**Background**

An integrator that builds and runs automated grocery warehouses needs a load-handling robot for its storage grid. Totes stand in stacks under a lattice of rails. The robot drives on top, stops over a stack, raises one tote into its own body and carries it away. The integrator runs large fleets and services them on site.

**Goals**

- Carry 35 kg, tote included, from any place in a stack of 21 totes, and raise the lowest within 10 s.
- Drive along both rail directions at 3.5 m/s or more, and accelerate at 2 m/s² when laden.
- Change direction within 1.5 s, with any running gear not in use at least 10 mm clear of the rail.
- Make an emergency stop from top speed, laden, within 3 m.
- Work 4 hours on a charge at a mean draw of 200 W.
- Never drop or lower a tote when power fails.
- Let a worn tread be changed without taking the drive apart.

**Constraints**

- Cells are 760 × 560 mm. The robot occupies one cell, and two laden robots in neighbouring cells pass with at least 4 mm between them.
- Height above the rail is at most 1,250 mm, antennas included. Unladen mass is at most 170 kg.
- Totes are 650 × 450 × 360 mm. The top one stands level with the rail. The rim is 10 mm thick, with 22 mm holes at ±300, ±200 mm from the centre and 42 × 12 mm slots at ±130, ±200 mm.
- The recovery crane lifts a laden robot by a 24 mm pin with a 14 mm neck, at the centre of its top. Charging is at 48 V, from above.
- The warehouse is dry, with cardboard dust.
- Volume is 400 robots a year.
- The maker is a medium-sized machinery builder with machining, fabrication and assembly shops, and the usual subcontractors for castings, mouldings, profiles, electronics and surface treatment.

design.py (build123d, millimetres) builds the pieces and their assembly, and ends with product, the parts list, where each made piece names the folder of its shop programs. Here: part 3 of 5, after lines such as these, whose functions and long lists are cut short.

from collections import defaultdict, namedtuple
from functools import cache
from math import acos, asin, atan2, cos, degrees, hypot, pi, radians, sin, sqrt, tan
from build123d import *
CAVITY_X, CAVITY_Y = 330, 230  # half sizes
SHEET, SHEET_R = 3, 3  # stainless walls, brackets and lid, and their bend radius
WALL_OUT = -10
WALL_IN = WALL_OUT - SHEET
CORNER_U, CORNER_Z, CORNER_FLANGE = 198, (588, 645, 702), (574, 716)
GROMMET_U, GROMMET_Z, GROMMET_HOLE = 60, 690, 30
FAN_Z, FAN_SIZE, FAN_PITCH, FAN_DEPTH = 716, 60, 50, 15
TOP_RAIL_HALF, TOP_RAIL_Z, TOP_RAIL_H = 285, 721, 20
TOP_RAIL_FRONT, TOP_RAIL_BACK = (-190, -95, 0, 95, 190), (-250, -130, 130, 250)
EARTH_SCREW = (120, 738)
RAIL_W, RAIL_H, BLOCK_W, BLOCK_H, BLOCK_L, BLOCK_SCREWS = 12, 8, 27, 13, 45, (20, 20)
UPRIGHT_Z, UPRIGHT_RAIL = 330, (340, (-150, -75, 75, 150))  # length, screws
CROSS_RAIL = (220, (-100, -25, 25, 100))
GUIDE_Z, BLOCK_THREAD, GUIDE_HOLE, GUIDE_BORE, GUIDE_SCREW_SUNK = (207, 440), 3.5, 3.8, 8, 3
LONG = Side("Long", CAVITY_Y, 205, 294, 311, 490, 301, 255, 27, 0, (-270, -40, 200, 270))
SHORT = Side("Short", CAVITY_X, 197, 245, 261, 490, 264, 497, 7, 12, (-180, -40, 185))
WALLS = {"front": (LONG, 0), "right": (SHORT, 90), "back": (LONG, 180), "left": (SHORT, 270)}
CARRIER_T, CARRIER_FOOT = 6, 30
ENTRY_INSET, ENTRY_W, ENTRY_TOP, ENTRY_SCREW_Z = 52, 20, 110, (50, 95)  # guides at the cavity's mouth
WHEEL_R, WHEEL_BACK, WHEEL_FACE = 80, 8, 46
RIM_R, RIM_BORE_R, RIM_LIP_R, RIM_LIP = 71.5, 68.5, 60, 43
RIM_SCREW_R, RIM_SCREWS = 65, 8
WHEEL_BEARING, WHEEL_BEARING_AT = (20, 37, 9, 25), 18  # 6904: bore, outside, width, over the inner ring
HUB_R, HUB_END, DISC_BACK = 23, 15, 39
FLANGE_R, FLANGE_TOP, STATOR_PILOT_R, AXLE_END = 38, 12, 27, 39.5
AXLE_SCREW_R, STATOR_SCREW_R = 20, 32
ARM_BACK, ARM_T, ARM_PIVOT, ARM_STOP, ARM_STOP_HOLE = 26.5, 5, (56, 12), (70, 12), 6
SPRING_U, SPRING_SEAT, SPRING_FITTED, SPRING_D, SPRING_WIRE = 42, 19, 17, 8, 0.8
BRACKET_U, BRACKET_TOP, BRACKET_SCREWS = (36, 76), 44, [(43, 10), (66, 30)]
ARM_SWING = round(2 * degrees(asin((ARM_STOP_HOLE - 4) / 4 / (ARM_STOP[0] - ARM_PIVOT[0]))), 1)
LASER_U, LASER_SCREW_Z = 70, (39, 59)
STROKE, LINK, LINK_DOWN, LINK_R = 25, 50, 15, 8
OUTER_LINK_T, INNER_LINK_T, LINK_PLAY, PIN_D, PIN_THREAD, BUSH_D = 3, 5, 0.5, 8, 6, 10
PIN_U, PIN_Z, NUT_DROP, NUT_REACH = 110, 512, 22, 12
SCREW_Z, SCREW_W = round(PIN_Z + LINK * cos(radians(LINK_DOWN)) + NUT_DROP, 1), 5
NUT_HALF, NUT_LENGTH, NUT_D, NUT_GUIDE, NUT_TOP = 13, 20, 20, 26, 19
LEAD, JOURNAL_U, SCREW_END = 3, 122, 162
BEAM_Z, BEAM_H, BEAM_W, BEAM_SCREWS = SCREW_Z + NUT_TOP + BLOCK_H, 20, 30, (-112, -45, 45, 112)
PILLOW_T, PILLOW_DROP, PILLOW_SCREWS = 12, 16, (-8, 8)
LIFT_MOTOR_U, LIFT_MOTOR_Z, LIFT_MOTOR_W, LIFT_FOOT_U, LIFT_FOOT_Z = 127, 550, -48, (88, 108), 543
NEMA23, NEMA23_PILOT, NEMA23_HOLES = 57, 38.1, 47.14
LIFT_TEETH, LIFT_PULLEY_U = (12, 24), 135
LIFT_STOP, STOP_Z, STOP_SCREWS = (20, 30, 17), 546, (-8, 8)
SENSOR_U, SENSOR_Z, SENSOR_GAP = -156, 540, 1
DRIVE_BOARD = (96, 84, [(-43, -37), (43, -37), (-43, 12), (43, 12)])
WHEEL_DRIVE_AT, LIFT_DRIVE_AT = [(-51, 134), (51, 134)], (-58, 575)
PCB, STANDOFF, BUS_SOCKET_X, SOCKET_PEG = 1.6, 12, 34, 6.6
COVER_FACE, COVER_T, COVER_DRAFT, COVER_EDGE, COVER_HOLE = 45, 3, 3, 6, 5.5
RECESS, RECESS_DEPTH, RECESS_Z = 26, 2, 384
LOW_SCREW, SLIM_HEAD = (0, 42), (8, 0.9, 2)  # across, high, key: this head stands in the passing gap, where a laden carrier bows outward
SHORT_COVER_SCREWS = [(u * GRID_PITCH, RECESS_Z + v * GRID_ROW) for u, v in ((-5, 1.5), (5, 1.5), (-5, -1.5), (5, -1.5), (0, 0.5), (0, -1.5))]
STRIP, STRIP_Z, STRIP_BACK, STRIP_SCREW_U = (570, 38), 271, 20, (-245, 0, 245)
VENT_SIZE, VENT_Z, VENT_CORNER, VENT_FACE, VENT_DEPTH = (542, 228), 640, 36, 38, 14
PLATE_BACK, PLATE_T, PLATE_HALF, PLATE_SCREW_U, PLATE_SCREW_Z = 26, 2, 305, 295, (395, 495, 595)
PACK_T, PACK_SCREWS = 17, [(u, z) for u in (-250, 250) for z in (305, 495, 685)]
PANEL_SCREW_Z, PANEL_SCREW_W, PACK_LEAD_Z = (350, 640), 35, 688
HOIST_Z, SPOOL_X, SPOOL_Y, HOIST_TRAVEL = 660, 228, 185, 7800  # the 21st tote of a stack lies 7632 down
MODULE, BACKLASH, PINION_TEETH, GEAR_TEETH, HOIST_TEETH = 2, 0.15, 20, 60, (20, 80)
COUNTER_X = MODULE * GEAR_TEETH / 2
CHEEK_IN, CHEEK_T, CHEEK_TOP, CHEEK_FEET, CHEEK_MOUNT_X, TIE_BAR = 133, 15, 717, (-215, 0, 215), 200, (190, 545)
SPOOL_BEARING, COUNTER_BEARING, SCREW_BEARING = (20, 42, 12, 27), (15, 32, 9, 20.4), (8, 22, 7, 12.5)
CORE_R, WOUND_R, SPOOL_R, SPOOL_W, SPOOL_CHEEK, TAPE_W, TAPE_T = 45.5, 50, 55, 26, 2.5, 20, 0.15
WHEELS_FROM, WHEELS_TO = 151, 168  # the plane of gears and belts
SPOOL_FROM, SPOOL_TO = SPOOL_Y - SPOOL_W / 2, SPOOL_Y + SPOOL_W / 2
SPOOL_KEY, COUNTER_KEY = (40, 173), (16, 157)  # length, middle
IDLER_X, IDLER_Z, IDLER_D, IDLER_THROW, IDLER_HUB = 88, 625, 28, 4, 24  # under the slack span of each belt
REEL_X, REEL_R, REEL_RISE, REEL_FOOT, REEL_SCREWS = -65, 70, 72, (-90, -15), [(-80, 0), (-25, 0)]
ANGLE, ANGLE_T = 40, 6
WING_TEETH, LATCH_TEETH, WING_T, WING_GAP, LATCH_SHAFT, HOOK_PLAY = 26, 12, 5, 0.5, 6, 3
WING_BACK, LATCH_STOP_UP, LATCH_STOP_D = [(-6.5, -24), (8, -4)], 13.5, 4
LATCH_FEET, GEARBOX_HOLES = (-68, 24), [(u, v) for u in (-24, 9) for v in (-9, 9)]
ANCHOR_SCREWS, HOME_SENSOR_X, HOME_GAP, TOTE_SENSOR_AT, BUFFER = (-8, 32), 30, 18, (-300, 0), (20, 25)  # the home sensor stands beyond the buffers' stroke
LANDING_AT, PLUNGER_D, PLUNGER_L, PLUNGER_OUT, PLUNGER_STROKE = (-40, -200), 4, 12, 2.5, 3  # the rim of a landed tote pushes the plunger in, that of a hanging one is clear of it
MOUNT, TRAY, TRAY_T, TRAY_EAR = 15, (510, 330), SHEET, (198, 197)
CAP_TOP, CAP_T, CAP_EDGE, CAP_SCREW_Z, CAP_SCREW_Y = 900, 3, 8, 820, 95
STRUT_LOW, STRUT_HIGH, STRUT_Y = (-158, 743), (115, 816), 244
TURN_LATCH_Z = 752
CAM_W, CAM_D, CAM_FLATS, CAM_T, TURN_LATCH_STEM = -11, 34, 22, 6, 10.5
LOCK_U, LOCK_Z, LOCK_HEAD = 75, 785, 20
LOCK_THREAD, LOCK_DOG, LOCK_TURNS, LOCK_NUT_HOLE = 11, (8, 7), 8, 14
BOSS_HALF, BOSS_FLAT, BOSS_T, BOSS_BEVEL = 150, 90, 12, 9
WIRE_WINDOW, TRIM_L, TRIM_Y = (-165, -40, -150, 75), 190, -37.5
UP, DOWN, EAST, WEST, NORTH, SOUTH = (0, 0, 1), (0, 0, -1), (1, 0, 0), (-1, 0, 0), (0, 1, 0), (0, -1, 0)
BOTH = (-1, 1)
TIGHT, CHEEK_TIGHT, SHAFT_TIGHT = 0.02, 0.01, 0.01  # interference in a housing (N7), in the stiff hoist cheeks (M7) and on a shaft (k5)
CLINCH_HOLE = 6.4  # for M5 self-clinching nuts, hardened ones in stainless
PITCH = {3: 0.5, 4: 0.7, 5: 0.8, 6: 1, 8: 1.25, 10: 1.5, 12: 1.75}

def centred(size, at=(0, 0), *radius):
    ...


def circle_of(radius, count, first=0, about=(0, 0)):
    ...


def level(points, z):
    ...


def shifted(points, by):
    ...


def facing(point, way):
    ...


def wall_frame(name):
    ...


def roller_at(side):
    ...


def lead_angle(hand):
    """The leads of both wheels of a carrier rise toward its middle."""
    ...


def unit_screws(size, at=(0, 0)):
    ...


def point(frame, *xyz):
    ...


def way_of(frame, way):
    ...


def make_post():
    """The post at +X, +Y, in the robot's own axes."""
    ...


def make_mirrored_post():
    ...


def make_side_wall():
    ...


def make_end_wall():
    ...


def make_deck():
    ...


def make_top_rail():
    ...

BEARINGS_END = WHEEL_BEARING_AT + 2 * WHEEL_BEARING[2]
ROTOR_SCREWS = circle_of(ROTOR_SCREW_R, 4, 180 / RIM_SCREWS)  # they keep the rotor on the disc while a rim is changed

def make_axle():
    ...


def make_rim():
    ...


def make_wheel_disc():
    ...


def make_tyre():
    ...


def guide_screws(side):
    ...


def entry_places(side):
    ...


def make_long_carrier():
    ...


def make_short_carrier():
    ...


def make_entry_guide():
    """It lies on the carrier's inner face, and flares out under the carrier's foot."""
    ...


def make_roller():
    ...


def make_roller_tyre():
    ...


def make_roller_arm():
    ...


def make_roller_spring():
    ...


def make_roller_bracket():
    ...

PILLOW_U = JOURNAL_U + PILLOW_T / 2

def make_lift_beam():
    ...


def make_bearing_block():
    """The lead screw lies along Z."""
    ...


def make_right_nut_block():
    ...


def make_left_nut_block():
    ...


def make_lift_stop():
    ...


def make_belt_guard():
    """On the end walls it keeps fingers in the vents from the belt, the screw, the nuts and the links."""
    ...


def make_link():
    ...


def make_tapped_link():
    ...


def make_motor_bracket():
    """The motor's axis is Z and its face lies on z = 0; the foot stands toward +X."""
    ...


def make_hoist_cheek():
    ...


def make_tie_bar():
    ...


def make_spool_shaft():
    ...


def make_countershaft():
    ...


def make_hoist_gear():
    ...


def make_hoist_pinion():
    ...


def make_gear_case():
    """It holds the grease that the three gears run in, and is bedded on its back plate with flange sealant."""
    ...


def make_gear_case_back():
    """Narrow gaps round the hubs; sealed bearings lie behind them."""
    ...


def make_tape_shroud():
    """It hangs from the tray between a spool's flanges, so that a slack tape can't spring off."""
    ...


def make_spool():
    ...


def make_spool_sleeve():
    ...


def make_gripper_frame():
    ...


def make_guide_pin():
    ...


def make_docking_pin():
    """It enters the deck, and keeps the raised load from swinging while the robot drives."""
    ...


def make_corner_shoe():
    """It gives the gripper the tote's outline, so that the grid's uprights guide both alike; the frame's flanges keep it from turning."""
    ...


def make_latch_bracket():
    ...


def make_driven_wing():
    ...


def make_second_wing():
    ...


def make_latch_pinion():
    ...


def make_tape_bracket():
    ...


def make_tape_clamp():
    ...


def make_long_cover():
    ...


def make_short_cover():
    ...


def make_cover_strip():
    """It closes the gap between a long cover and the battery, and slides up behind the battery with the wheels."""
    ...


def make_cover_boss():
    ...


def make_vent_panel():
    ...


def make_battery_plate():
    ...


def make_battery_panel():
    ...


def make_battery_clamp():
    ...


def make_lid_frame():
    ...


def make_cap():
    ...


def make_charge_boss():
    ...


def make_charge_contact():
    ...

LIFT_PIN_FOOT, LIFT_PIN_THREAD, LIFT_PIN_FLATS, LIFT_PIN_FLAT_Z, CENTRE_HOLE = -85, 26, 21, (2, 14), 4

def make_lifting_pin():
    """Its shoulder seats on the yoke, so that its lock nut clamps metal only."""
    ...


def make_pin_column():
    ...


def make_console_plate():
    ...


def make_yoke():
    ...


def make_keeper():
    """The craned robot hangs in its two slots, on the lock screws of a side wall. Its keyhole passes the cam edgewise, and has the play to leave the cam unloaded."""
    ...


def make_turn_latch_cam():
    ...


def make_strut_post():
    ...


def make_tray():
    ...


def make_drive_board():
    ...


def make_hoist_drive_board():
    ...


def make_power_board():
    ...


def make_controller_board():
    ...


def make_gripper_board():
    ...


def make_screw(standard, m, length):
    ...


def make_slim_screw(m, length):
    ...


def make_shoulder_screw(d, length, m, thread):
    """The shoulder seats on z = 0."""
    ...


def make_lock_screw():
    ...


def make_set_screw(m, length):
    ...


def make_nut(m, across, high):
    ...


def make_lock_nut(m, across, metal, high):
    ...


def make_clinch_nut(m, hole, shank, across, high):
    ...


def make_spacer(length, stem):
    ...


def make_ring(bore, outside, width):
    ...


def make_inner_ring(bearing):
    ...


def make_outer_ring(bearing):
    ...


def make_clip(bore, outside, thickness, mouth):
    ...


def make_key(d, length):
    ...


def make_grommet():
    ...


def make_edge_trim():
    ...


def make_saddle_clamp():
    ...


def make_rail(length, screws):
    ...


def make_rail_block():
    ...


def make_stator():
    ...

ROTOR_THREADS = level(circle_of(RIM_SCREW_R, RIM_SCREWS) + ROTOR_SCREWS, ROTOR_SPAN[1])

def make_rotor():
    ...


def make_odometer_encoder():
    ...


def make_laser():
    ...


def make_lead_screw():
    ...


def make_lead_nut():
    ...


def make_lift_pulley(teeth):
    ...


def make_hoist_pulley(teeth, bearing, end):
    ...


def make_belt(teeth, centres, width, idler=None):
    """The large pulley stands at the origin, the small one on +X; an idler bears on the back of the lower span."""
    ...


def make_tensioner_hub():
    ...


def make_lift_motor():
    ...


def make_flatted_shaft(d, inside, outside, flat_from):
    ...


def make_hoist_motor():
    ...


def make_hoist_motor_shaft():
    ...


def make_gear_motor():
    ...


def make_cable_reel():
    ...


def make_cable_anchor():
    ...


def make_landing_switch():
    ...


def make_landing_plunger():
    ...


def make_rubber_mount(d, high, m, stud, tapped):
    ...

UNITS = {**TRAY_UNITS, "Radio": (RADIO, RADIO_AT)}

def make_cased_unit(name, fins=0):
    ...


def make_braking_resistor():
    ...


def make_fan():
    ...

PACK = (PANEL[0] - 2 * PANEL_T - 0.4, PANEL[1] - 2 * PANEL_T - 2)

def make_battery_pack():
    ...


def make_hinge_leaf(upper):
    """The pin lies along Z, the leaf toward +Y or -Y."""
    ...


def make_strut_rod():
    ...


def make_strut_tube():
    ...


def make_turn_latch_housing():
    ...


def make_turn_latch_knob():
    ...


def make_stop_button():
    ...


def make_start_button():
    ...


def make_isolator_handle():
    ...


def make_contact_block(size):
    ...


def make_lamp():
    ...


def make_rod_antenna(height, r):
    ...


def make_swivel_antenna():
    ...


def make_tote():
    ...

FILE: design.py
# ---------------------------------------------------------------- list of pieces

pieces, shapes = {}, {}
ALU, ALU_SHEET, ALU_PROFILE, STAINLESS, C45, GEAR_STEEL = "aluminium 6061-T6", "aluminium 5052-H32", "aluminium 6063-T6", "stainless steel 304", "steel C45", "case-hardening steel 16MnCr5"


def made(name, make, material, finish, **more):
    pieces[name] = {"folder": name.lower().replace(" ", "_"), "material": material, "finish": finish, **more}
    shapes[name] = make


def bought(name, what, make, *sizes, **more):
    pieces[name] = {"bought": what, **more}
    shapes[name] = lambda: make(*sizes)


def threads(m, depth, points, way=UP, male=False, pitch=None):
    return [{"male": male, "d": m, "pitch": pitch or PITCH[m], "from": list(p), "to": list(Vector(p) + Vector(way) * depth)} for p in points]


def stud(m, length, pitch=None):
    return threads(m, length, [(0, 0, 0)], DOWN, True, pitch)


made("Corner post", make_post, ALU_PROFILE, "aluminium")
made("Mirrored corner post", make_mirrored_post, ALU_PROFILE, "aluminium")
made("Side wall", make_side_wall, STAINLESS, "stainless steel")
made("End wall", make_end_wall, STAINLESS, "stainless steel")
made("Deck", make_deck, ALU_SHEET, "aluminium")
made("Top rail", make_top_rail, ALU, "aluminium")
made("Wheel axle", make_axle, C45, "blackened steel")
made("Wheel rim", make_rim, ALU, "aluminium")
made("Wheel disc", make_wheel_disc, ALU, "#6c6c70 anodised aluminium")
made("Tyre", make_tyre, "rubber NR", "black rubber")
made("Long carrier", make_long_carrier, ALU, "#58595b anodised aluminium")
made("Short carrier", make_short_carrier, ALU, "#58595b anodised aluminium")
made("Entry guide", make_entry_guide, STAINLESS, "stainless steel")
made("Odometer roller", make_roller, ALU, "aluminium")
made("Roller tyre", make_roller_tyre, "rubber NR", "grey rubber")
made("Roller arm", make_roller_arm, ALU, "aluminium")
made("Roller bracket", make_roller_bracket, ALU, "aluminium")
made("Roller spring", make_roller_spring, STAINLESS, "stainless steel")
made("Lift beam", make_lift_beam, ALU, "aluminium")
made("Bearing block", make_bearing_block, ALU, "aluminium")
made("Right nut block", make_right_nut_block, ALU, "aluminium")
made("Left nut block", make_left_nut_block, ALU, "aluminium")
made("Lift stop", make_lift_stop, ALU, "aluminium")
made("Belt guard", make_belt_guard, ALU_SHEET, "black anodised aluminium")
made("Lift link", make_link, C45, "zinc steel")
made("Tapped lift link", make_tapped_link, C45, "zinc steel")
made("Motor bracket", make_motor_bracket, STAINLESS, "stainless steel")
made("Hoist cheek", make_hoist_cheek, ALU, "aluminium")
made("Tie bar", make_tie_bar, ALU, "aluminium")
made("Spool shaft", make_spool_shaft, C45, "blackened steel")
made("Countershaft", make_countershaft, C45, "blackened steel")
made("Hoist gear", make_hoist_gear, GEAR_STEEL, "steel")
made("Hoist pinion", make_hoist_pinion, GEAR_STEEL, "steel")
made("Gear case", make_gear_case, ALU, "aluminium")
made("Gear case back", make_gear_case_back, ALU_SHEET, "aluminium")
made("Tape shroud", make_tape_shroud, "acetal (POM)", "black plastic")
made("Spool", make_spool, ALU, "aluminium")
made("Spool sleeve", make_spool_sleeve, ALU, "aluminium")
made("Gripper frame", make_gripper_frame, ALU_SHEET, "aluminium")
made("Guide pin", make_guide_pin, "acetal (POM)", "black plastic")
made("Docking pin", make_docking_pin, "acetal (POM)", "black plastic")
made("Corner shoe", make_corner_shoe, "acetal (POM)", "black plastic")
made("Latch bracket", make_latch_bracket, ALU_PROFILE, "aluminium")
made("Driven latch wing", make_driven_wing, C45, "zinc steel")
made("Second latch wing", make_second_wing, C45, "zinc steel")
made("Latch pinion", make_latch_pinion, C45, "zinc steel")
made("Tape bracket", make_tape_bracket, ALU_PROFILE, "aluminium")
made("Tape clamp", make_tape_clamp, STAINLESS, "stainless steel")
made("Long cover", make_long_cover, "ABS V0", "white plastic")
made("Short cover", make_short_cover, "ABS V0", "white plastic")
made("Cover strip", make_cover_strip, ALU_SHEET, "white paint")
made("Cover boss", make_cover_boss, "ABS", "white plastic")
made("Vent panel", make_vent_panel, "ABS V0", "white plastic")
made("Battery plate", make_battery_plate, STAINLESS, "stainless steel")
made("Battery panel", make_battery_panel, ALU_SHEET, "white paint")
made("Battery clamp", make_battery_clamp, ALU, "aluminium")
made("Lid frame", make_lid_frame, STAINLESS, "stainless steel")
made("Cap", make_cap, "ABS V0", "#3d434c plastic")
made("Charge boss", make_charge_boss, "acetal (POM)", "white plastic")
made("Charge contact", make_charge_contact, "copper", "nickel")
made("Lifting pin", make_lifting_pin, "stainless steel 303", "stainless steel", threads=threads(12, LIFT_PIN_THREAD, [(0, 0, LIFT_PIN_FOOT)], UP, True))
made("Pin column", make_pin_column, ALU, "aluminium")
made("Console plate", make_console_plate, ALU_SHEET, "aluminium")
made("Lifting yoke", make_yoke, ALU, "aluminium")
made("Turn latch cam", make_turn_latch_cam, C45, "zinc steel")
made("Latch keeper", make_keeper, STAINLESS, "stainless steel")
made("Strut post", make_strut_post, "stainless steel 303", "stainless steel")
made("Electronics tray", make_tray, ALU_SHEET, "aluminium")
made("Drive board", make_drive_board, "FR4", "green")
made("Hoist drive board", make_hoist_drive_board, "FR4", "green")
made("Power board", make_power_board, "FR4", "green")
made("Controller board", make_controller_board, "FR4", "green")
made("Gripper board", make_gripper_board, "FR4", "green")

STEEL, BLACK, DARK_CASE = {"material": "steel", "finish": "steel"}, {"material": "PA6", "finish": "black plastic"}, {"material": "aluminium", "finish": "black paint"}
RUBBER, BRIGHT = {"material": "rubber", "finish": "black rubber"}, {"material": "aluminium", "finish": "aluminium"}
HUB_MOTOR = "frameless outer-rotor brushless motor 137 x 18, 48 V 300 W, 6 Nm rated 12 Nm peak, with tapped rotor ring, Hall sensors and encoder head"
LIFT_MOTOR = "brushless servo motor NEMA 23, 48 V 180 W 3000 rpm 0.6 Nm, with encoder"
HOIST_MOTOR = "servo motor 80 mm flange, 48 V 750 W 3000 rpm 2.4 Nm, with battery-less multi-turn RS-485 encoder and 24 V spring brake 3.2 N m"
LATCH_MOTOR = "self-locking worm gear motor 46 x 32, 24 V 5 W 20 rpm 1.2 Nm, with Hall encoder and suppression capacitors"
LEAD_SCREW = "lead screw Tr12x3, left and right hand, with machined ends and two bronze flange nuts"
UPRIGHT_GUIDE, CROSS_GUIDE = "profile rail MGN12 x 340 with two MGN12H blocks", "profile rail MGN12 x 220 with two MGN12H blocks"
ENCODER, STRUT = "incremental encoder 28 mm, 12 V, open collector, 1024 lines, ball bearings, 6 mm shaft", "gas spring 8/19, 120 stroke, 396 extended, 110 N, with eyes"
HINGE, TURN_LATCH = "stainless butt hinge 78 x 42", "quarter-turn latch M22 with wing knob and detents"

bought("Wheel stator", HUB_MOTOR, make_stator, material="steel", finish="copper", grams=1250, threads=threads(4, 9, level(circle_of(STATOR_SCREW_R, 3), FLANGE_TOP)))
bought("Wheel rotor", HUB_MOTOR, make_rotor, grams=535, threads=threads(3, 8, ROTOR_THREADS, DOWN), **STEEL)
bought("Wheel encoder ring", "magnetic encoder ring 46 x 51 x 5, 64 poles", make_ring, 2 * HUB_R + 0.08, 51, 5, material="ferrite", finish="black", grams=9)
bought("Hub cap", "closing cap 37 x 5.5, rubber-coated", make_ring, 0, WHEEL_BEARING[1] + 0.2, 5.5, grams=8, **RUBBER)
bought("Axle circlip", "circlip DIN 471 20 x 1.2", make_clip, 19, 24, 1.2, 3, grams=2, **STEEL)
bought("Hub circlip", "circlip DIN 472 37 x 1.5", make_clip, 32, 39, 1.5, 8, grams=4, **STEEL)
for label, number, size, inner, outer in (("Wheel", 6904, WHEEL_BEARING, 12, 25), ("Screw", 608, SCREW_BEARING, 4, 8), ("Spool", 6004, SPOOL_BEARING, 23, 46), ("Countershaft", 6002, COUNTER_BEARING, 10, 20)):
    what = "sealed ball bearing {}-2RS C3 {} x {} x {}".format(number, *size)  # both rings are pressed, which takes up part of the clearance
    bought(f"{label} bearing inner ring", what, make_inner_ring, size, grams=inner, **STEEL)
    bought(f"{label} bearing outer ring", what, make_outer_ring, size, grams=outer, **STEEL)
bought("Upright rail", UPRIGHT_GUIDE, make_rail, *UPRIGHT_RAIL, grams=220, **STEEL)
bought("Cross rail", CROSS_GUIDE, make_rail, *CROSS_RAIL, grams=143, **STEEL)
for label, what in (("Upright rail block", UPRIGHT_GUIDE), ("Cross rail block", CROSS_GUIDE)):
    bought(label, what, make_rail_block, grams=54, threads=threads(3, BLOCK_THREAD, level(centred(BLOCK_SCREWS), BLOCK_H), DOWN), **STEEL)
bought("Lead screw", LEAD_SCREW, make_lead_screw, grams=185, **STEEL)
bought("Lead nut", LEAD_SCREW, make_lead_nut, material="bronze", finish="bronze", grams=45)
bought("Lift motor", LIFT_MOTOR, make_lift_motor, grams=1200, threads=threads(4, 9, level(centred((NEMA23_HOLES, NEMA23_HOLES)), 0), DOWN), **DARK_CASE)
bought("Lift motor shaft", LIFT_MOTOR, make_flatted_shaft, 8, 38.3, 25, 6, grams=30, **STEEL)
for label, teeth, grams in (("Lift motor pulley", LIFT_TEETH[0], 16), ("Lift screw pulley", LIFT_TEETH[1], 52)):
    bought(label, f"timing pulley T5, {teeth} teeth, for 16 mm belt, bore 8", make_lift_pulley, teeth, grams=grams, threads=threads(4, 5, [(0, 3.5, 4)], NORTH), **BRIGHT)
LIFT_CENTRES = (SCREW_W - LIFT_MOTOR_W, LIFT_MOTOR_Z - SCREW_Z)
bought("Lift belt", "toothed belt T5-215, 16 wide, 5 mm pitch", make_belt, LIFT_TEETH, hypot(*LIFT_CENTRES), 16, grams=8, **RUBBER)
bought("Pulley set screw, thread lock", "ISO4026 M4x5", make_set_screw, 4, 5)
bought("Link bush", "wrapped plain bush 8 x 10 x 6, steel-backed PTFE", make_ring, PIN_D, BUSH_D + TIGHT, CARRIER_T, material="bronze", finish="bronze", grams=1.2)
bought("Link screw, thread lock", "hardened socket shoulder screw 8 x 10, M6 x 5", make_shoulder_screw, PIN_D, CARRIER_T + 2 * LINK_PLAY + OUTER_LINK_T, PIN_THREAD, INNER_LINK_T,
       grams=10, threads=stud(PIN_THREAD, INNER_LINK_T), **STEEL)
bought("Nut set screw, thread lock", "ISO4026 M5x8", make_set_screw, 5, 8)
bought("Pivot screw, thread lock", "socket shoulder screw 6 x 6, M5", make_shoulder_screw, 6, 6, 5, 9.5, grams=5, threads=stud(5, 9.5), **STEEL)
bought("Arm stop pin", "ISO2338 4x20", make_ring, 0, 4, 20)
bought("Latch stop pin", "ISO2338 4x10", make_ring, 0, LATCH_STOP_D, 10)
bought("Odometer encoder", ENCODER, make_odometer_encoder, grams=35, threads=threads(3, 7, level(circle_of(10, 2), 0), DOWN), **DARK_CASE)
bought("Odometer encoder shaft", ENCODER, make_ring, 0, 5.97, 30, grams=7, **STEEL)
bought("Cell laser", "laser reflex sensor 20 x 32 x 12, 10 to 30 V NPN", make_laser, grams=20, **BLACK)
SENSOR_L = 35

for label, kind in (("Proximity sensor", "2 mm all-metal inductive"), ("Home sensor", "20 mm background-suppressing optical"), ("Tote sensor", "10 mm diffuse optical")):
    bought(label, f"{kind} proximity sensor M8 x {SENSOR_L}, 10 to 30 V NPN", make_ring, 0, 8, SENSOR_L, grams=12, threads=threads(8, SENSOR_L, [(0, 0, 0)], UP, True, 1), **STEEL)
LANDING_SWITCH = f"plunger limit switch M8 x {SENSOR_L} with spring return, 24 V 20 mA, closes after 1 of its {PLUNGER_STROKE} mm of stroke"
bought("Landing switch", LANDING_SWITCH, make_landing_switch, grams=12, threads=threads(8, SENSOR_L, [(0, 0, 0)], UP, True, 1), **STEEL)
bought("Landing switch plunger", LANDING_SWITCH, make_landing_plunger, grams=1, **STEEL)
bought("Thin nut M8", "ISO4035 M8x1", make_nut, 8, 13, 4)
bought("Nut M4", "ISO4032 M4", make_nut, 4, 7, 3.2)
bought("Lock nut M4", "ISO10511 M4", make_lock_nut, 4, 7, 3.2, 5)
bought("Lock nut M5", "ISO7040 M5", make_lock_nut, 5, 8, 4.7, 6.2)
bought("Lock nut M12", "ISO7040 M12", make_lock_nut, 12, 18, 10.8, 14.4)
bought("Buffer nut, thread lock", "ISO4032 M6", make_nut, 6, 10, 5.2)
bought("Clinch nut M5", "CLINCH M5", make_clinch_nut, 5, CLINCH_HOLE, 0.9, 8.7, 2)
bought("Clinch nut M10", "hardened self-clinching nut M10", make_clinch_nut, 10, LOCK_NUT_HOLE + TIGHT, 2.2, 17.4, 6.7, grams=9, threads=threads(10, 8.9, [(0, 0, -2.2)]), **STEEL)
bought("Lid lock screw, nylon patch", "flanged button screw M10 x 18, class 10.9, with dog point 8 x 7", make_lock_screw, grams=18, threads=stud(10, LOCK_THREAD), material="steel", finish="zinc steel")
bought("Bracket stud", "STUD M5x18", make_ring, 0, 5, 18)
bought("Strut stud", "STUD M5x40", make_ring, 0, 5, 40)
bought("Washer M4", "ISO7089 M4", make_ring, 4.3, 9, 0.8)
bought("Washer M5", "ISO7089 M5", make_ring, 5.3, 10, 1)
bought("Washer M8", "ISO7089 M8", make_ring, 8.4, 16, 1.6)
bought("Washer M12", "ISO7089 M12", make_ring, 13, 24, 2.5)
bought("Contact sleeve", "brass spacer 4.3 x 6 x 15", make_ring, 4.3, 6, BOSS_T + CAP_T, material="brass", finish="brass", grams=2)
bought("Panel nut M22", "panel nut M22 x 1.5", make_nut, 22, 27, 7, grams=11, threads=threads(22, 7, [(0, 0, 0)], pitch=1.5), **STEEL)
bought("Board standoff", f"STANDOFF M3x{STANDOFF}", make_ring, 3, 4.2, STANDOFF)
SPACERS = {"Cap spacer": 30, "Recess spacer": COVER_FACE - COVER_T - RECESS_DEPTH - CARRIER_T, "Cover spacer": COVER_FACE - COVER_T - CARRIER_T, "Vent spacer": VENT_FACE - COVER_T - WALL_OUT,
           "Strip spacer": STRIP_BACK - CARRIER_T, "Saddle spacer": STRIP_BACK - CARRIER_T - 2}
for label, length in SPACERS.items():
    stem = 8 if label == "Saddle spacer" else 6
    bought(label, f"hexagon spacer M4 x {length}, male and female", make_spacer, length, stem, grams=round(length / 3), threads=stud(4, stem) + threads(4, 10, [(0, 0, length)], DOWN), **STEEL)
bought("Grommet", "open rubber grommet for a 30 mm hole", make_grommet, grams=3, **RUBBER)
bought("Edge trim", f"self-adhesive rubber edge trim for 3 mm sheet, {TRIM_L} long", make_edge_trim, grams=8, **RUBBER)
bought("Saddle clamp", "nylon saddle clamp for 7 mm cable", make_saddle_clamp, grams=1, material="PA6", finish="white plastic")
bought("Hoist motor", HOIST_MOTOR, make_hoist_motor, grams=3450, **DARK_CASE)
bought("Hoist motor shaft", HOIST_MOTOR, make_hoist_motor_shaft, grams=240, threads=threads(6, 16, [(0, 0, WHEELS_TO - CHEEK_IN - 0.5)], DOWN), **STEEL)
bought("Countershaft pulley", "timing pulley 5M, 20 teeth, for 15 mm belt, bore 15 with keyway", make_hoist_pulley, HOIST_TEETH[0], COUNTER_BEARING, WHEELS_TO, grams=85, **STEEL)
bought("Spool pulley", "timing pulley 5M, 80 teeth, for 15 mm belt, bore 20 with keyway", make_hoist_pulley, HOIST_TEETH[1], SPOOL_BEARING, SPOOL_FROM, grams=420, **BRIGHT)
bought("Hoist belt", "toothed belt 600-5M, 15 wide, 5 mm pitch, high-power grade (CXP)", make_belt, HOIST_TEETH, SPOOL_X - COUNTER_X, 15, (SPOOL_X - IDLER_X, IDLER_Z - HOIST_Z), grams=35, **RUBBER)
TENSIONER = "eccentric belt tensioner with plain roller 28 x 17 on ball bearings, 4 mm throw"
bought("Tensioner hub", TENSIONER, make_tensioner_hub, grams=40, **STEEL)
bought("Tensioner roller", TENSIONER, make_ring, 18.06, IDLER_D, WHEELS_TO - WHEELS_FROM, grams=45, **STEEL)
bought("Spool key", "parallel key DIN 6885 A 6 x 6 x 40", make_key, SPOOL_BEARING[0], SPOOL_KEY[0], grams=11, **STEEL)
bought("Countershaft key", "parallel key DIN 6885 A 5 x 5 x 16", make_key, COUNTER_BEARING[0], COUNTER_KEY[0], grams=3, **STEEL)
bought("Spool shim", "shim ring DIN 988 20 x 26 x 1", make_ring, 20.1, 26, 1, grams=2, **STEEL)
bought("Countershaft shim", "shim ring DIN 988 15 x 20 x 1", make_ring, 15.1, 20, 1, grams=1, **STEEL)
bought("End washer", "shaft end washer 6.6 x 25 x 3", make_ring, 6.6, 25, 3, grams=11, **STEEL)
bought("Hoist tape", "stainless hoist tape 20 x 0.15, 9.2 m, wound", make_ring, 2 * CORE_R, 2 * WOUND_R, TAPE_W, material="stainless spring steel 301", finish="stainless steel", grams=218)
bought("Cable reel", "spring cable reel with 4-way slip ring and 8.5 m of flat cable, 24 V 3 A", make_cable_reel, grams=1100, threads=threads(5, 10, level(REEL_SCREWS, 0)), **BLACK)
bought("Cable anchor", "strain-relief junction box for flat cable", make_cable_anchor, grams=90, threads=threads(5, 9, [(x, 0, 0) for x in ANCHOR_SCREWS]), **BRIGHT)
bought("Hoist buffer", "rubber buffer 20 x 25 with M6 stud", make_rubber_mount, *BUFFER, 6, 10, False, grams=16, threads=stud(6, 10), **RUBBER)
bought("Tray mount", "rubber mount 15 x 15, M4 male and female", make_rubber_mount, MOUNT, MOUNT, 4, 8, True, grams=7, threads=stud(4, 8) + threads(4, 7, [(0, 0, MOUNT)], DOWN), **RUBBER)
bought("Latch motor", LATCH_MOTOR, make_gear_motor, grams=165, threads=threads(3, 6, level(GEARBOX_HOLES, 0), DOWN), **STEEL)
bought("Latch motor shaft", LATCH_MOTOR, make_flatted_shaft, LATCH_SHAFT - 0.03, 14.9, 14, ANGLE_T + WING_GAP, grams=6, **STEEL)
bought("Battery pack", "flat lithium-ion battery pack 48 V 15 Ah 720 Wh with battery management on CAN and a 30 A fuse", make_battery_pack, grams=8000, **DARK_CASE,
       threads=threads(5, 8, level(PACK_SCREWS, PLATE_BACK + PLATE_T)) + [t for s in BOTH for t in threads(3, 8, [(s * PACK[0] / 2, z, PANEL_SCREW_W) for z in PANEL_SCREW_Z], (-s, 0, 0))])
for label, what, fins, grams, look in (("Computer", "fanless industrial computer 24 V 15 W with CAN and Ethernet", 9, 650, DARK_CASE),
                                       ("Converter", "DC-DC converter 48 V to 24 V 150 W", 5, 280, BRIGHT),
                                       ("Contactor", "sealed DC contactor 100 A with mirror contact, coil 24 V", 0, 190, BLACK),
                                       ("Safety relay", "two-channel safety relay 24 V 2 W with feedback input and 2 s off-delay, output 2 A", 0, 170, {**BLACK, "finish": "yellow plastic"}),
                                       ("Radio", "5 GHz radio module 24 V 6 W, Ethernet, three SMA ports for outside antennas", 7, 300, BRIGHT)):
    bought(label, what, make_cased_unit, label, fins, grams=grams, threads=threads(4, 8, level(unit_screws(UNITS[label][0]), 0)), **look)
bought("Fan", "fan 60 x 60 x 15, 24 V 2 W", make_fan, grams=45, **BLACK)
bought("Braking resistor", "aluminium-clad braking resistor 2.2 ohm, rated 200 W", make_braking_resistor, grams=480, **BRIGHT)
bought("Fixed hinge leaf", HINGE, make_hinge_leaf, False, grams=38, **STEEL)
bought("Lid hinge leaf", HINGE, make_hinge_leaf, True, grams=28, **STEEL)
bought("Gas strut rod", STRUT, make_strut_rod, material="steel", finish="blackened steel", grams=130)
bought("Gas strut tube", STRUT, make_strut_tube, material="steel", finish="black paint", grams=140)
bought("Turn latch housing", TURN_LATCH, make_turn_latch_housing, material="zinc", finish="chrome", grams=35, threads=stud(22, TURN_LATCH_STEM, 1.5))
bought("Turn latch knob", TURN_LATCH, make_turn_latch_knob, material="zinc", finish="white paint", grams=50, threads=threads(5, 8.8, [(0, 0, CAM_W - CAM_T + 0.2)]))
bought("Stop button", "emergency stop button, 40 mm mushroom head, M22", make_stop_button, material="PA6", finish="#a3182b plastic", grams=35, threads=stud(22, 16, 1.5))
bought("Start button", "push button head M22", make_start_button, grams=15, threads=stud(22, 16, 1.5), **BLACK)
bought("Isolator handle", "rotary isolator handle M22", make_isolator_handle, grams=60, threads=stud(22, 16, 1.5), **BLACK)
CONTACTS, ISOLATOR = (30, 30, 34), (48, 48, 46)
for label, contacts in (("Stop contact block", "two positively opening contacts"), ("Contact block", "one closing contact")):
    bought(label, f"switch contact block 24 V 6 A, {contacts}", make_contact_block, CONTACTS, grams=25, threads=threads(22, 13, [(0, 0, 0)], DOWN, pitch=1.5), **BLACK)
bought("Isolator switch", "battery isolator switch 60 V 63 A", make_contact_block, ISOLATOR, grams=160, threads=threads(22, 13, [(0, 0, 0)], DOWN, pitch=1.5), **BLACK)
bought("Status lamp", "LED dome lamp 56 mm, green and amber, 24 V 1 W, M22", make_lamp, material="PC", finish="#dfe9e4 plastic", grams=45, threads=stud(22, 16, 1.5))
bought("Whip antenna", "whip antenna 205 mm with SMA bulkhead base", make_rod_antenna, 205, 4, grams=35, threads=stud(8, 14, 1), **BLACK)
bought("Rod antenna", "rod antenna 5 GHz, 150 mm, with SMA bulkhead base", make_rod_antenna, 150, 5.5, grams=30, threads=stud(8, 14, 1), **BLACK)
bought("Swivel antenna", "swivel antenna 5 GHz, 190 mm, with SMA bulkhead base", make_swivel_antenna, grams=30, threads=stud(8, 14, 1), **BLACK)
bought("Tote", "storage tote 650 x 450 x 360", make_tote, material="PP", finish="#e6e4dc plastic", grams=5000, prop=True)

SCREWS = {}
for head, standard, sizes in (("Cap", "ISO4762", [(3, 8), (3, 16), (4, 16), (4, 20), (5, 20), (5, 30), (5, 45), (6, 16), (6, 25), (6, 30), (6, 35), (8, 25)]),
                              ("Button", "ISO7380", [(3, 6), (4, 8), (5, 8), (5, 10), (5, 12), (5, 16), (5, 35)]),
                              ("Sunk", "ISO10642", [(3, 8), (3, 10), (3, 12), (4, 12), (5, 12)])):
    for m, length in sizes:
        SCREWS[head, m, length] = f"{head} screw M{m}x{length}, thread lock"
        bought(SCREWS[head, m, length], f"{standard} M{m}x{length}", make_screw, standard, m, length, finish="zinc steel")
for head, standard, m, length in (("Cover", "ISO7380", 4, 10), ("Boss", "ISO10642", 4, 16), ("Contact", "ISO10642", 4, 30), ("Shroud", "ISO7380", 4, 16)):  # liquid locking compound would crack the plastics
    SCREWS[head, m, length] = f"{head} screw M{m}x{length}" + (", nylon patch" if head == "Cover" else "")
    bought(SCREWS[head, m, length], f"{standard} M{m}x{length}", make_screw, standard, m, length, finish="zinc steel")
SCREWS["Slim", 4, 10] = "Slim screw M4x10, nylon patch"
bought(SCREWS["Slim", 4, 10], "ultra-low-head socket screw M4 x 10, head 8 x 0.9", make_slim_screw, 4, 10, grams=1.2, threads=stud(4, 10), material="steel", finish="zinc steel")


# ---------------------------------------------------------------- fitting

places, bodies = defaultdict(list), defaultdict(list, frame=[])
joins, joints, stops, loops, couples, springs, drives = [], [], [], [], [], [], []
named = {}  # the copies that cables and couples refer to


def copy(piece, at, body="frame"):
    places[piece].append(at)
    name = f"{piece}-{len(places[piece])}"
    bodies[body].append(name)
    return name


class Bench:
    """A sub-assembly: its frame, the body that its pieces belong to, and its order of assembly."""

    def __init__(self, name, frame=Location(), body="frame", steps=None):
        self.name, self.frame, self.body, self.steps = name, frame, body, [] if steps is None else steps

    def at(self, frame, body=None):
        """The same bench, seen from another frame."""
        return Bench(self.name, frame, body or self.body, self.steps)

    def copy(self, piece, at=Location(), body=None):
        return copy(piece, self.frame * at, body or self.body)

    def step(self, copies, way=UP, travel=40):
        self.steps.append({"put": list(copies), **({"from": way_of(self.frame, way), "travel": travel} if self.steps else {})})
        return copies

    def put(self, piece, at=Location(), way=UP, travel=40, body=None):
        return self.step([self.copy(piece, at, body)], way, travel)[0]

    def several(self, piece, points, way=UP, travel=30, body=None):
        """Round pieces whose Z points the way that they come from."""
        return self.step([self.copy(piece, facing(p, way), body) for p in points], way, travel)

    def screws(self, head, m, length, points, way=UP, body=None):
        return self.several(SCREWS[head, m, length], points, way, length + 1, body)

    def wind(self, piece, at, how, body=None):
        self.steps.append({"put": [self.copy(piece, at, body)], "in_place": how})
        return self.steps[-1]["put"][0]

    def mount(self, other, way, travel):
        first = not self.steps
        self.steps.append({"group": other.name, "steps": other.steps})
        self.steps.append({"put": ["@" + other.name], **({} if first else {"from": way_of(self.frame, way), "travel": travel})})

    def joint(self, name, kind, on, at, axis, moves=None, **more):
        joints.append({"name": name, "type": kind, "on": on, "moves": moves or name, "at": point(self.frame, *at), "axis": way_of(self.frame, axis), **more})
        return name

    def bearing(self, label, at, way, inner=None, outer=None, travel=30):
        return self.step([self.copy(f"{label} bearing inner ring", at, inner), self.copy(f"{label} bearing outer ring", at, outer)], way, travel)

    def board(self, piece, screws, at, sheet):
        """at: under the board's middle, on the far face of the sheet that its standoffs are pressed into."""
        here = self.at(self.frame * at)
        for standoff in here.step([here.copy("Board standoff", Pos(*p)) for p in screws], DOWN, 14):
            joins.append([standoff, sheet, "press"])
        board = here.put(piece, Pos(0, 0, STANDOFF), UP, 20)
        here.screws("Button", 3, 6, level(screws, STANDOFF + PCB))
        return board

    def press(self, piece, into, points, way=UP, travel=20):
        copies = self.several(piece, points, way, travel)
        joins.extend([pressed, into, "press"] for pressed in copies)
        return copies

    def clinch(self, sheet, points, way, m=5):
        self.press(f"Clinch nut M{m}", sheet, points, way, 5)

    def sensor(self, piece, face, way, nut):
        """way points from its face to its lead."""
        sensor = self.several(piece, [face], way, 40)[0]
        self.several("Thin nut M8", [nut], way, 32)
        return sensor


def fit_wall(name):
    side = WALLS[name][0]
    bench = Bench(f"{name} wall", wall_frame(name))
    wall = named[name, "wall"] = bench.put("Side wall" if side is LONG else "End wall")
    if side is LONG:
        bench.clinch(wall, [(STRUT_LOW[0] * (1 if name == "front" else -1), STRUT_LOW[1], WALL_IN)], DOWN)
        bench.clinch(wall, [(s * LOCK_U, LOCK_Z, WALL_IN) for s in BOTH], DOWN, 10)
        bench.screws("Button", 4, 8, level([EARTH_SCREW], WALL_OUT))
        for s in BOTH:
            bench.clinch(wall, [(s * (CAVITY_X + WALL_IN - SHEET), z, CORNER_U - CAVITY_Y) for z in CORNER_Z], (-s, 0, 0))
    spots = [(s * GROMMET_U, GROMMET_Z) for s in BOTH] + ([(0, PACK_LEAD_Z)] if side is LONG else [])
    for grommet in bench.several("Grommet", level(spots, WALL_IN), UP, 10):
        joins.append([grommet, wall, "snap"])
    named[name, "lift drive"] = bench.board("Drive board", DRIVE_BOARD[2], Pos(*LIFT_DRIVE_AT, WALL_OUT) * Rot(0, 180, 0), wall)
    named[name, "end sensors"] = [bench.sensor("Proximity sensor", (SENSOR_U, SENSOR_Z + z, -SENSOR_GAP), DOWN, (SENSOR_U, SENSOR_Z + z, WALL_IN)) for z in (0, STROKE)]
    named[name, "stop"] = bench.put("Lift stop", Pos(0, STOP_Z, WALL_OUT))
    bench.screws("Button", 5, 12, [(0, STOP_Z + z, WALL_IN) for z in STOP_SCREWS], DOWN)
    fit_lift(name, bench)
    if side is SHORT:
        named[name, "fan"] = bench.put("Fan", Pos(0, FAN_Z, WALL_IN - FAN_DEPTH), DOWN)
        bench.screws("Cap", 4, 20, level(centred((FAN_PITCH, FAN_PITCH), (0, FAN_Z)), WALL_IN - FAN_DEPTH), DOWN)
    else:
        bench.put("Top rail", Pos(0, TOP_RAIL_Z))
        bench.screws("Button", 5, 12, [(u, TOP_RAIL_Z, WALL_IN) for u in TOP_RAIL_BACK], DOWN)
        at, turn = Pos(0, TURN_LATCH_Z, WALL_OUT), f"{name} turn latch"
        latch = bench.step([bench.copy("Turn latch housing", at), bench.copy("Turn latch knob", at, turn)])
        bench.several("Panel nut M22", [(0, TURN_LATCH_Z, WALL_IN)], DOWN)
        named[name, "cam"] = bench.put("Turn latch cam", at * Pos(0, 0, CAM_W - CAM_T), DOWN, 10, turn)
        bench.screws("Button", 5, 8, [(0, TURN_LATCH_Z, WALL_OUT + CAM_W - CAM_T)], DOWN, turn)
        bench.joint(turn, "hinge", "frame", (0, TURN_LATCH_Z, WALL_OUT), DOWN, range=[0, 90], holds_by=latch)
    return bench


def fit_lift(name, wall):
    side = WALLS[name][0]
    bench, screw, rotor = Bench(f"{name} lift", wall.frame), f"{name} lift screw", f"{name} lift rotor"
    along_u = lambda u, s=1: Pos(u, SCREW_Z, SCREW_W) * Rot(0, 90 * s, 0)
    pin_z, nut_z = PIN_Z + side.raised, SCREW_Z - NUT_DROP
    eye_u = PIN_U - sqrt(LINK**2 - (nut_z - pin_z) ** 2)
    nut_u = eye_u + NUT_REACH
    nut_body = {s: f"{name} nut {k}" for k, s in enumerate(BOTH, 1)}

    spindle = Bench(f"{name} spindle", wall.frame)
    lead_screw, nuts = spindle.put("Lead screw", along_u(0), body=screw), {}
    for s in BOTH:
        housing = Bench(nut_body[s], wall.frame, nut_body[s])
        nut_block = housing.put("Right nut block" if s > 0 else "Left nut block", Pos(s * nut_u, SCREW_Z, SCREW_W))
        housing.press("Link bush", nut_block, [(s * eye_u, nut_z, 0)])
        nuts[s] = housing.put("Lead nut", along_u(s * (nut_u - NUT_LENGTH / 2), s), (-s, 0, 0), 60)
        housing.several("Nut set screw, thread lock", [(s * nut_u, SCREW_Z + NUT_D / 2 + 8, SCREW_W)], NORTH, 12)
        joins.append([nuts[s], nut_block, "glue"])  # turned in wet retaining compound until both blocks meet their bearing blocks, then locked by the set screw
        spindle.mount(housing, (s, 0, 0), 130)
        pillow = Bench(f"{nut_body[s]} bearing", wall.frame)
        seat = pillow.put("Bearing block", along_u(s * JOURNAL_U, s))
        inner, outer = pillow.bearing("Screw", along_u(s * JOURNAL_U, s), (-s, 0, 0), inner=screw)
        joins.extend([[outer, seat, "press"], [inner, lead_screw, "press"]])
        spindle.mount(pillow, (s, 0, 0), 50)
    stops.append({"joint": f"{name} lift", "at": -side.raised, "between": [nut_block, seat]})

    bench.put("Lift beam", Pos(0, BEAM_Z))
    under = lambda u: Pos(u, BEAM_Z, SCREW_W) * Rot(90, 0, 0)
    bench.put("Cross rail", under(0), SOUTH)
    bench.screws("Cap", 3, 8, [(u, BEAM_Z - 3.5, SCREW_W) for u in CROSS_RAIL[1]], SOUTH)
    for s in BOTH:
        bench.put("Cross rail block", under(s * (nut_u - NUT_GUIDE)), (s, 0, 0), 100, nut_body[s])
    bench.mount(spindle, SOUTH, 40)
    bench.screws("Cap", 5, 30, [(s * PILLOW_U, BEAM_Z + BEAM_H, SCREW_W + w) for s in BOTH for w in PILLOW_SCREWS], NORTH)
    for s in BOTH:
        bench.screws("Cap", 3, 8, [(u, SCREW_Z + NUT_TOP - 5, w) for u, w in centred(BLOCK_SCREWS, (s * (nut_u - NUT_GUIDE), SCREW_W))], SOUTH, nut_body[s])
    wall.mount(bench, UP, 40)
    wall.screws("Button", 5, 12, [(u, BEAM_Z + BEAM_H / 2, WALL_IN) for u in BEAM_SCREWS], DOWN)

    drive = Bench(f"{name} lift motor", wall.frame * Pos(LIFT_MOTOR_U, LIFT_MOTOR_Z, LIFT_MOTOR_W) * Rot(0, 90, 0))
    bracket = drive.put("Motor bracket", Rot(0, 0, 180))
    drive.at(wall.frame).clinch(bracket, [(u, LIFT_FOOT_Z, WALL_IN - SHEET) for u in LIFT_FOOT_U], DOWN)
    motor = drive.step([drive.copy("Lift motor"), drive.copy("Lift motor shaft", Rot(0, 0, 90), rotor)], DOWN, 60)
    drive.screws("Button", 4, 8, level(centred((NEMA23_HOLES, NEMA23_HOLES)), SHEET))
    small = drive.put("Lift motor pulley", Pos(0, 0, LIFT_PULLEY_U - LIFT_MOTOR_U), body=rotor)
    drive.several("Pulley set screw, thread lock", [(0, 8.5, LIFT_PULLEY_U - LIFT_MOTOR_U + 4)], NORTH, 8, rotor)
    large = spindle.put("Lift screw pulley", along_u(LIFT_PULLEY_U), EAST, 30, screw)
    spindle.several("Pulley set screw, thread lock", [(LIFT_PULLEY_U + 4, SCREW_Z + 8.5, SCREW_W)], NORTH, 8, screw)
    wall.mount(drive, DOWN, 40)
    belt = wall.wind("Lift belt", along_u(LIFT_PULLEY_U + 9) * Rot(0, 0, degrees(atan2(*LIFT_CENTRES[::-1]))), "threaded")
    wall.screws("Button", 5, 8, [(u, LIFT_FOOT_Z, WALL_OUT) for u in LIFT_FOOT_U])

    lift = wall.joint(f"{name} lift", "slide", "frame", (side.rail_u, GUIDE_Z[1], 0), NORTH, f"{name} carrier", range=[-side.raised, STROKE - side.raised])
    wall.joint(screw, "hinge", "frame", (0, SCREW_Z, SCREW_W), EAST)
    wall.joint(rotor, "hinge", "frame", (LIFT_MOTOR_U, LIFT_MOTOR_Z, LIFT_MOTOR_W), EAST)
    for k, s in enumerate(BOTH, 1):
        wall.joint(nut_body[s], "slide", "frame", (s * nut_u, SCREW_Z, SCREW_W), EAST)
        wall.joint(f"{name} link {k}", "hinge", nut_body[s], (s * eye_u, nut_z, CARRIER_T / 2), UP)
        loops.append({"between": [f"{name} link {k}", f"{name} carrier"], "at": point(wall.frame, s * PIN_U, pin_z, CARRIER_T / 2), "axis": way_of(wall.frame, UP)})
    couples.append({"follows": screw, "drive": nut_body[1], "ratio": -360 / LEAD, "between": [lead_screw, nuts[1]], "unit": True})
    couples.append({"follows": rotor, "drive": screw, "between": [small, large], "belt": belt})
    drives.append({"joint": lift, "by": motor, "rated": 900, "peak": 2700, "speed": 60})
    named[name, "lift motor"], named[name, "links"] = motor[0], (eye_u, nut_z, pin_z)


def fit_wheel(name, frame, carrier):
    bench, hub = Bench(name, frame, carrier), Bench(f"{name} hub", frame, name)
    axle = bench.put("Wheel axle")
    stator = bench.put("Wheel stator")
    bench.screws("Sunk", 4, 12, level(circle_of(STATOR_SCREW_R, 3), CARRIER_T), DOWN)
    disc = hub.put("Wheel disc")
    rotor = hub.put("Wheel rotor", way=DOWN)
    hub.screws("Sunk", 3, 8, level(ROTOR_SCREWS, RIM_LIP))
    joins.append([hub.put("Wheel encoder ring", Pos(0, 0, HUB_END + 1), DOWN), disc, "glue"])
    for k in range(2):
        inner, outer = hub.bearing("Wheel", Pos(0, 0, WHEEL_BEARING_AT + k * WHEEL_BEARING[2]), UP, inner=carrier)
        joins.extend([[outer, disc, "press"], [inner, axle, "press"]])
    joins.append([hub.put("Hub circlip", Pos(0, 0, BEARINGS_END), UP, 12), disc, "snap"])
    bench.mount(hub, UP, 40)
    joins.append([bench.put("Axle circlip", Pos(0, 0, BEARINGS_END), UP, 12), axle, "snap"])
    joins.append([bench.put("Hub cap", Pos(0, 0, WHEEL_FACE - 5.5), UP, 10, name), disc, "press"])
    tread = Bench(f"{name} tread", frame, name)  # a worn one comes off outward after its eight screws, with the motor and the covers in place
    rim, tyre = tread.put("Wheel rim"), tread.wind("Tyre", Location(), "poured")  # pressed and cured on the rim in its mould
    joins.append([tyre, rim, "overmould"])
    bench.mount(tread, UP, 45)
    bench.screws("Sunk", 3, 12, level(circle_of(RIM_SCREW_R, RIM_SCREWS), WHEEL_FACE), body=name)
    # all wheels of a set turn the same way for the same travel
    bench.joint(name, "hinge", carrier, (0, 0, WHEEL_BEARING_AT + WHEEL_BEARING[2]), DOWN if name.startswith(("front", "right")) else UP)
    drives.append({"joint": name, "by": [stator, rotor], "rated": 6, "peak": 12, "speed": round(degrees(4000 / WHEEL_R))})
    named[name, "stator"], named[name, "tyre"] = stator, tyre
    return bench


def fit_odometer(name, frame, carrier):
    arm_body, roller_body = f"{name} roller arm", f"{name} roller"
    bench, arm_bench = Bench(f"{name} odometer", frame, carrier), Bench(arm_body, frame, arm_body)
    middle = ARM_BACK + ARM_T / 2
    arm = arm_bench.put("Roller arm", Pos(0, 0, ARM_BACK))
    encoder, shaft = arm_bench.step([arm_bench.copy("Odometer encoder", Pos(0, 0, ARM_BACK)), arm_bench.copy("Odometer encoder shaft", Pos(0, 0, ARM_BACK - 11.9), roller_body)], DOWN)
    arm_bench.screws("Sunk", 3, 10, level(circle_of(10, 2), ARM_BACK + ARM_T))
    wheel = Bench(roller_body, frame, roller_body)
    roller, tyre = wheel.put("Odometer roller"), wheel.wind("Roller tyre", Location(), "poured")  # pressed and cured on the roller in its mould
    arm_bench.mount(wheel, UP, 40)
    spring = arm_bench.put("Roller spring", facing((SPRING_U, SPRING_SEAT, middle), NORTH), NORTH, 20, carrier)
    bracket = bench.put("Roller bracket")
    pin = bench.put("Arm stop pin", Pos(*ARM_STOP, ARM_BACK + ARM_T - 20))
    bench.mount(arm_bench, UP, 40)
    bench.several("Pivot screw, thread lock", level([ARM_PIVOT], ARM_BACK - 0.5))
    bench.screws("Cap", 4, 16, [(SPRING_U, BRACKET_TOP, middle)], NORTH)
    joins.extend([[tyre, roller, "overmould"], [roller, shaft, "glue"], [pin, bracket, "press"]])
    bench.joint(arm_body, "hinge", carrier, (*ARM_PIVOT, middle), DOWN, range=[-ARM_SWING, ARM_SWING], after={f"{name} lift": STROKE - WALLS[name][0].raised})
    bench.joint(roller_body, "hinge", arm_body, (0, 0, ARM_BACK), DOWN if name in ("front", "right") else UP)
    stops.extend({"joint": arm_body, "at": s * ARM_SWING, "between": [arm, pin]} for s in BOTH)
    springs.append({"copy": spring, "from": [arm_body, point(frame, SPRING_U, SPRING_SEAT, middle)], "to": [carrier, point(frame, SPRING_U, SPRING_SEAT + SPRING_FITTED, middle)]})
    named[name, "encoder"], named[roller_body, "tyre"] = encoder, tyre
    return bench


def carrier_frame(name):
    return wall_frame(name) * Pos(0, WALLS[name][0].raised)


def fit_carrier(name, robot):
    side, body = WALLS[name][0], f"{name} carrier"
    wall, bench = robot.at(wall_frame(name)), Bench(body, carrier_frame(name), body)

    plate = named[name, "carrier"] = bench.put(f"{side.name} carrier")
    bench.press("Link bush", plate, [(s * PIN_U, PIN_Z, 0) for s in BOTH])
    bench.step([bench.copy("Entry guide", Pos(u, 0)) for u in entry_places(side)], DOWN)
    bench.screws("Sunk", 3, 8, [(u, z, -SHEET) for u in entry_places(side) for z in ENTRY_SCREW_Z], DOWN)
    named[name, "wheel drives"] = [bench.board("Drive board", DRIVE_BOARD[2], Pos(*at), plate) for at in WHEEL_DRIVE_AT]
    for k, s in enumerate(BOTH, 1):
        at = bench.frame * Pos(s * side.wheel_u, WHEEL_R) * Rot(0, 0, lead_angle(s))
        bench.mount(fit_wheel(f"{name} wheel {k}", at, body), UP, 50)
        bench.at(at).screws("Sunk", 5, 12, level(circle_of(AXLE_SCREW_R, 4, 45), 0), DOWN)
    bench.mount(fit_odometer(name, bench.frame * Pos(*roller_at(side)), body), UP, 50)
    bench.screws("Sunk", 4, 12, level(shifted(BRACKET_SCREWS, roller_at(side)), 0), DOWN)
    named[name, "laser"] = bench.put("Cell laser", Pos(LASER_U, 0, CARRIER_T))
    bench.screws("Cap", 3, 16, [(LASER_U, z, CARRIER_T + 12) for z in LASER_SCREW_Z])
    bench.several("Cover spacer", level([LOW_SCREW], CARRIER_T))
    if side is SHORT:
        bench.several("Recess spacer", level(SHORT_COVER_SCREWS, CARRIER_T))

    eye_u, nut_z, pin_z = named[name, "links"]
    links = {s: bench.at(wall.frame, f"{name} link {k}") for k, s in enumerate(BOTH, 1)}
    for s, link in links.items():
        lie = lambda w: Pos(s * eye_u, nut_z, w) * Rot(0, 0, degrees(atan2(pin_z - nut_z, s * (PIN_U - eye_u))))
        link.put("Tapped lift link", lie(-LINK_PLAY - INNER_LINK_T), DOWN)
        link.put("Lift link", lie(CARRIER_T + LINK_PLAY))
        link.several("Link screw, thread lock", [(s * PIN_U, pin_z, -LINK_PLAY)])

    # the long carriers lie inside their rails, the short ones outside
    seat, toward = (CARRIER_T + BLOCK_H, DOWN) if side is LONG else (-BLOCK_H, UP)
    upright = lambda u, z: Plane((u, z, seat), x_dir=NORTH, z_dir=toward).location
    for s in BOTH:
        blocks = [bench.copy("Upright rail block", upright(s * side.rail_u, z)) for z in GUIDE_Z]
        bench.step([wall.copy("Upright rail", upright(s * side.rail_u, UPRIGHT_Z)), *blocks], (0, 0, -toward[2]), 60)
    bench.screws("Button", 3, 6, level(guide_screws(side), GUIDE_SCREW_SUNK if side is LONG else CARRIER_T - GUIDE_SCREW_SUNK), toward)

    # the carrier holds its rails parallel while they are screwed to the posts, through it
    wall.mount(bench, SOUTH, 600)
    wall.several(SCREWS["Cap", 3, 8], [(s * side.rail_u, UPRIGHT_Z + z, seat + 3.5 * toward[2]) for s in BOTH for z in UPRIGHT_RAIL[1]], toward, 30)
    for s, link in links.items():
        wall.several("Link screw, thread lock", [(s * eye_u, nut_z, -LINK_PLAY)], body=link.body)
    stops.append({"joint": f"{name} lift", "at": STROKE - side.raised, "between": [plate, named[name, "stop"]]})
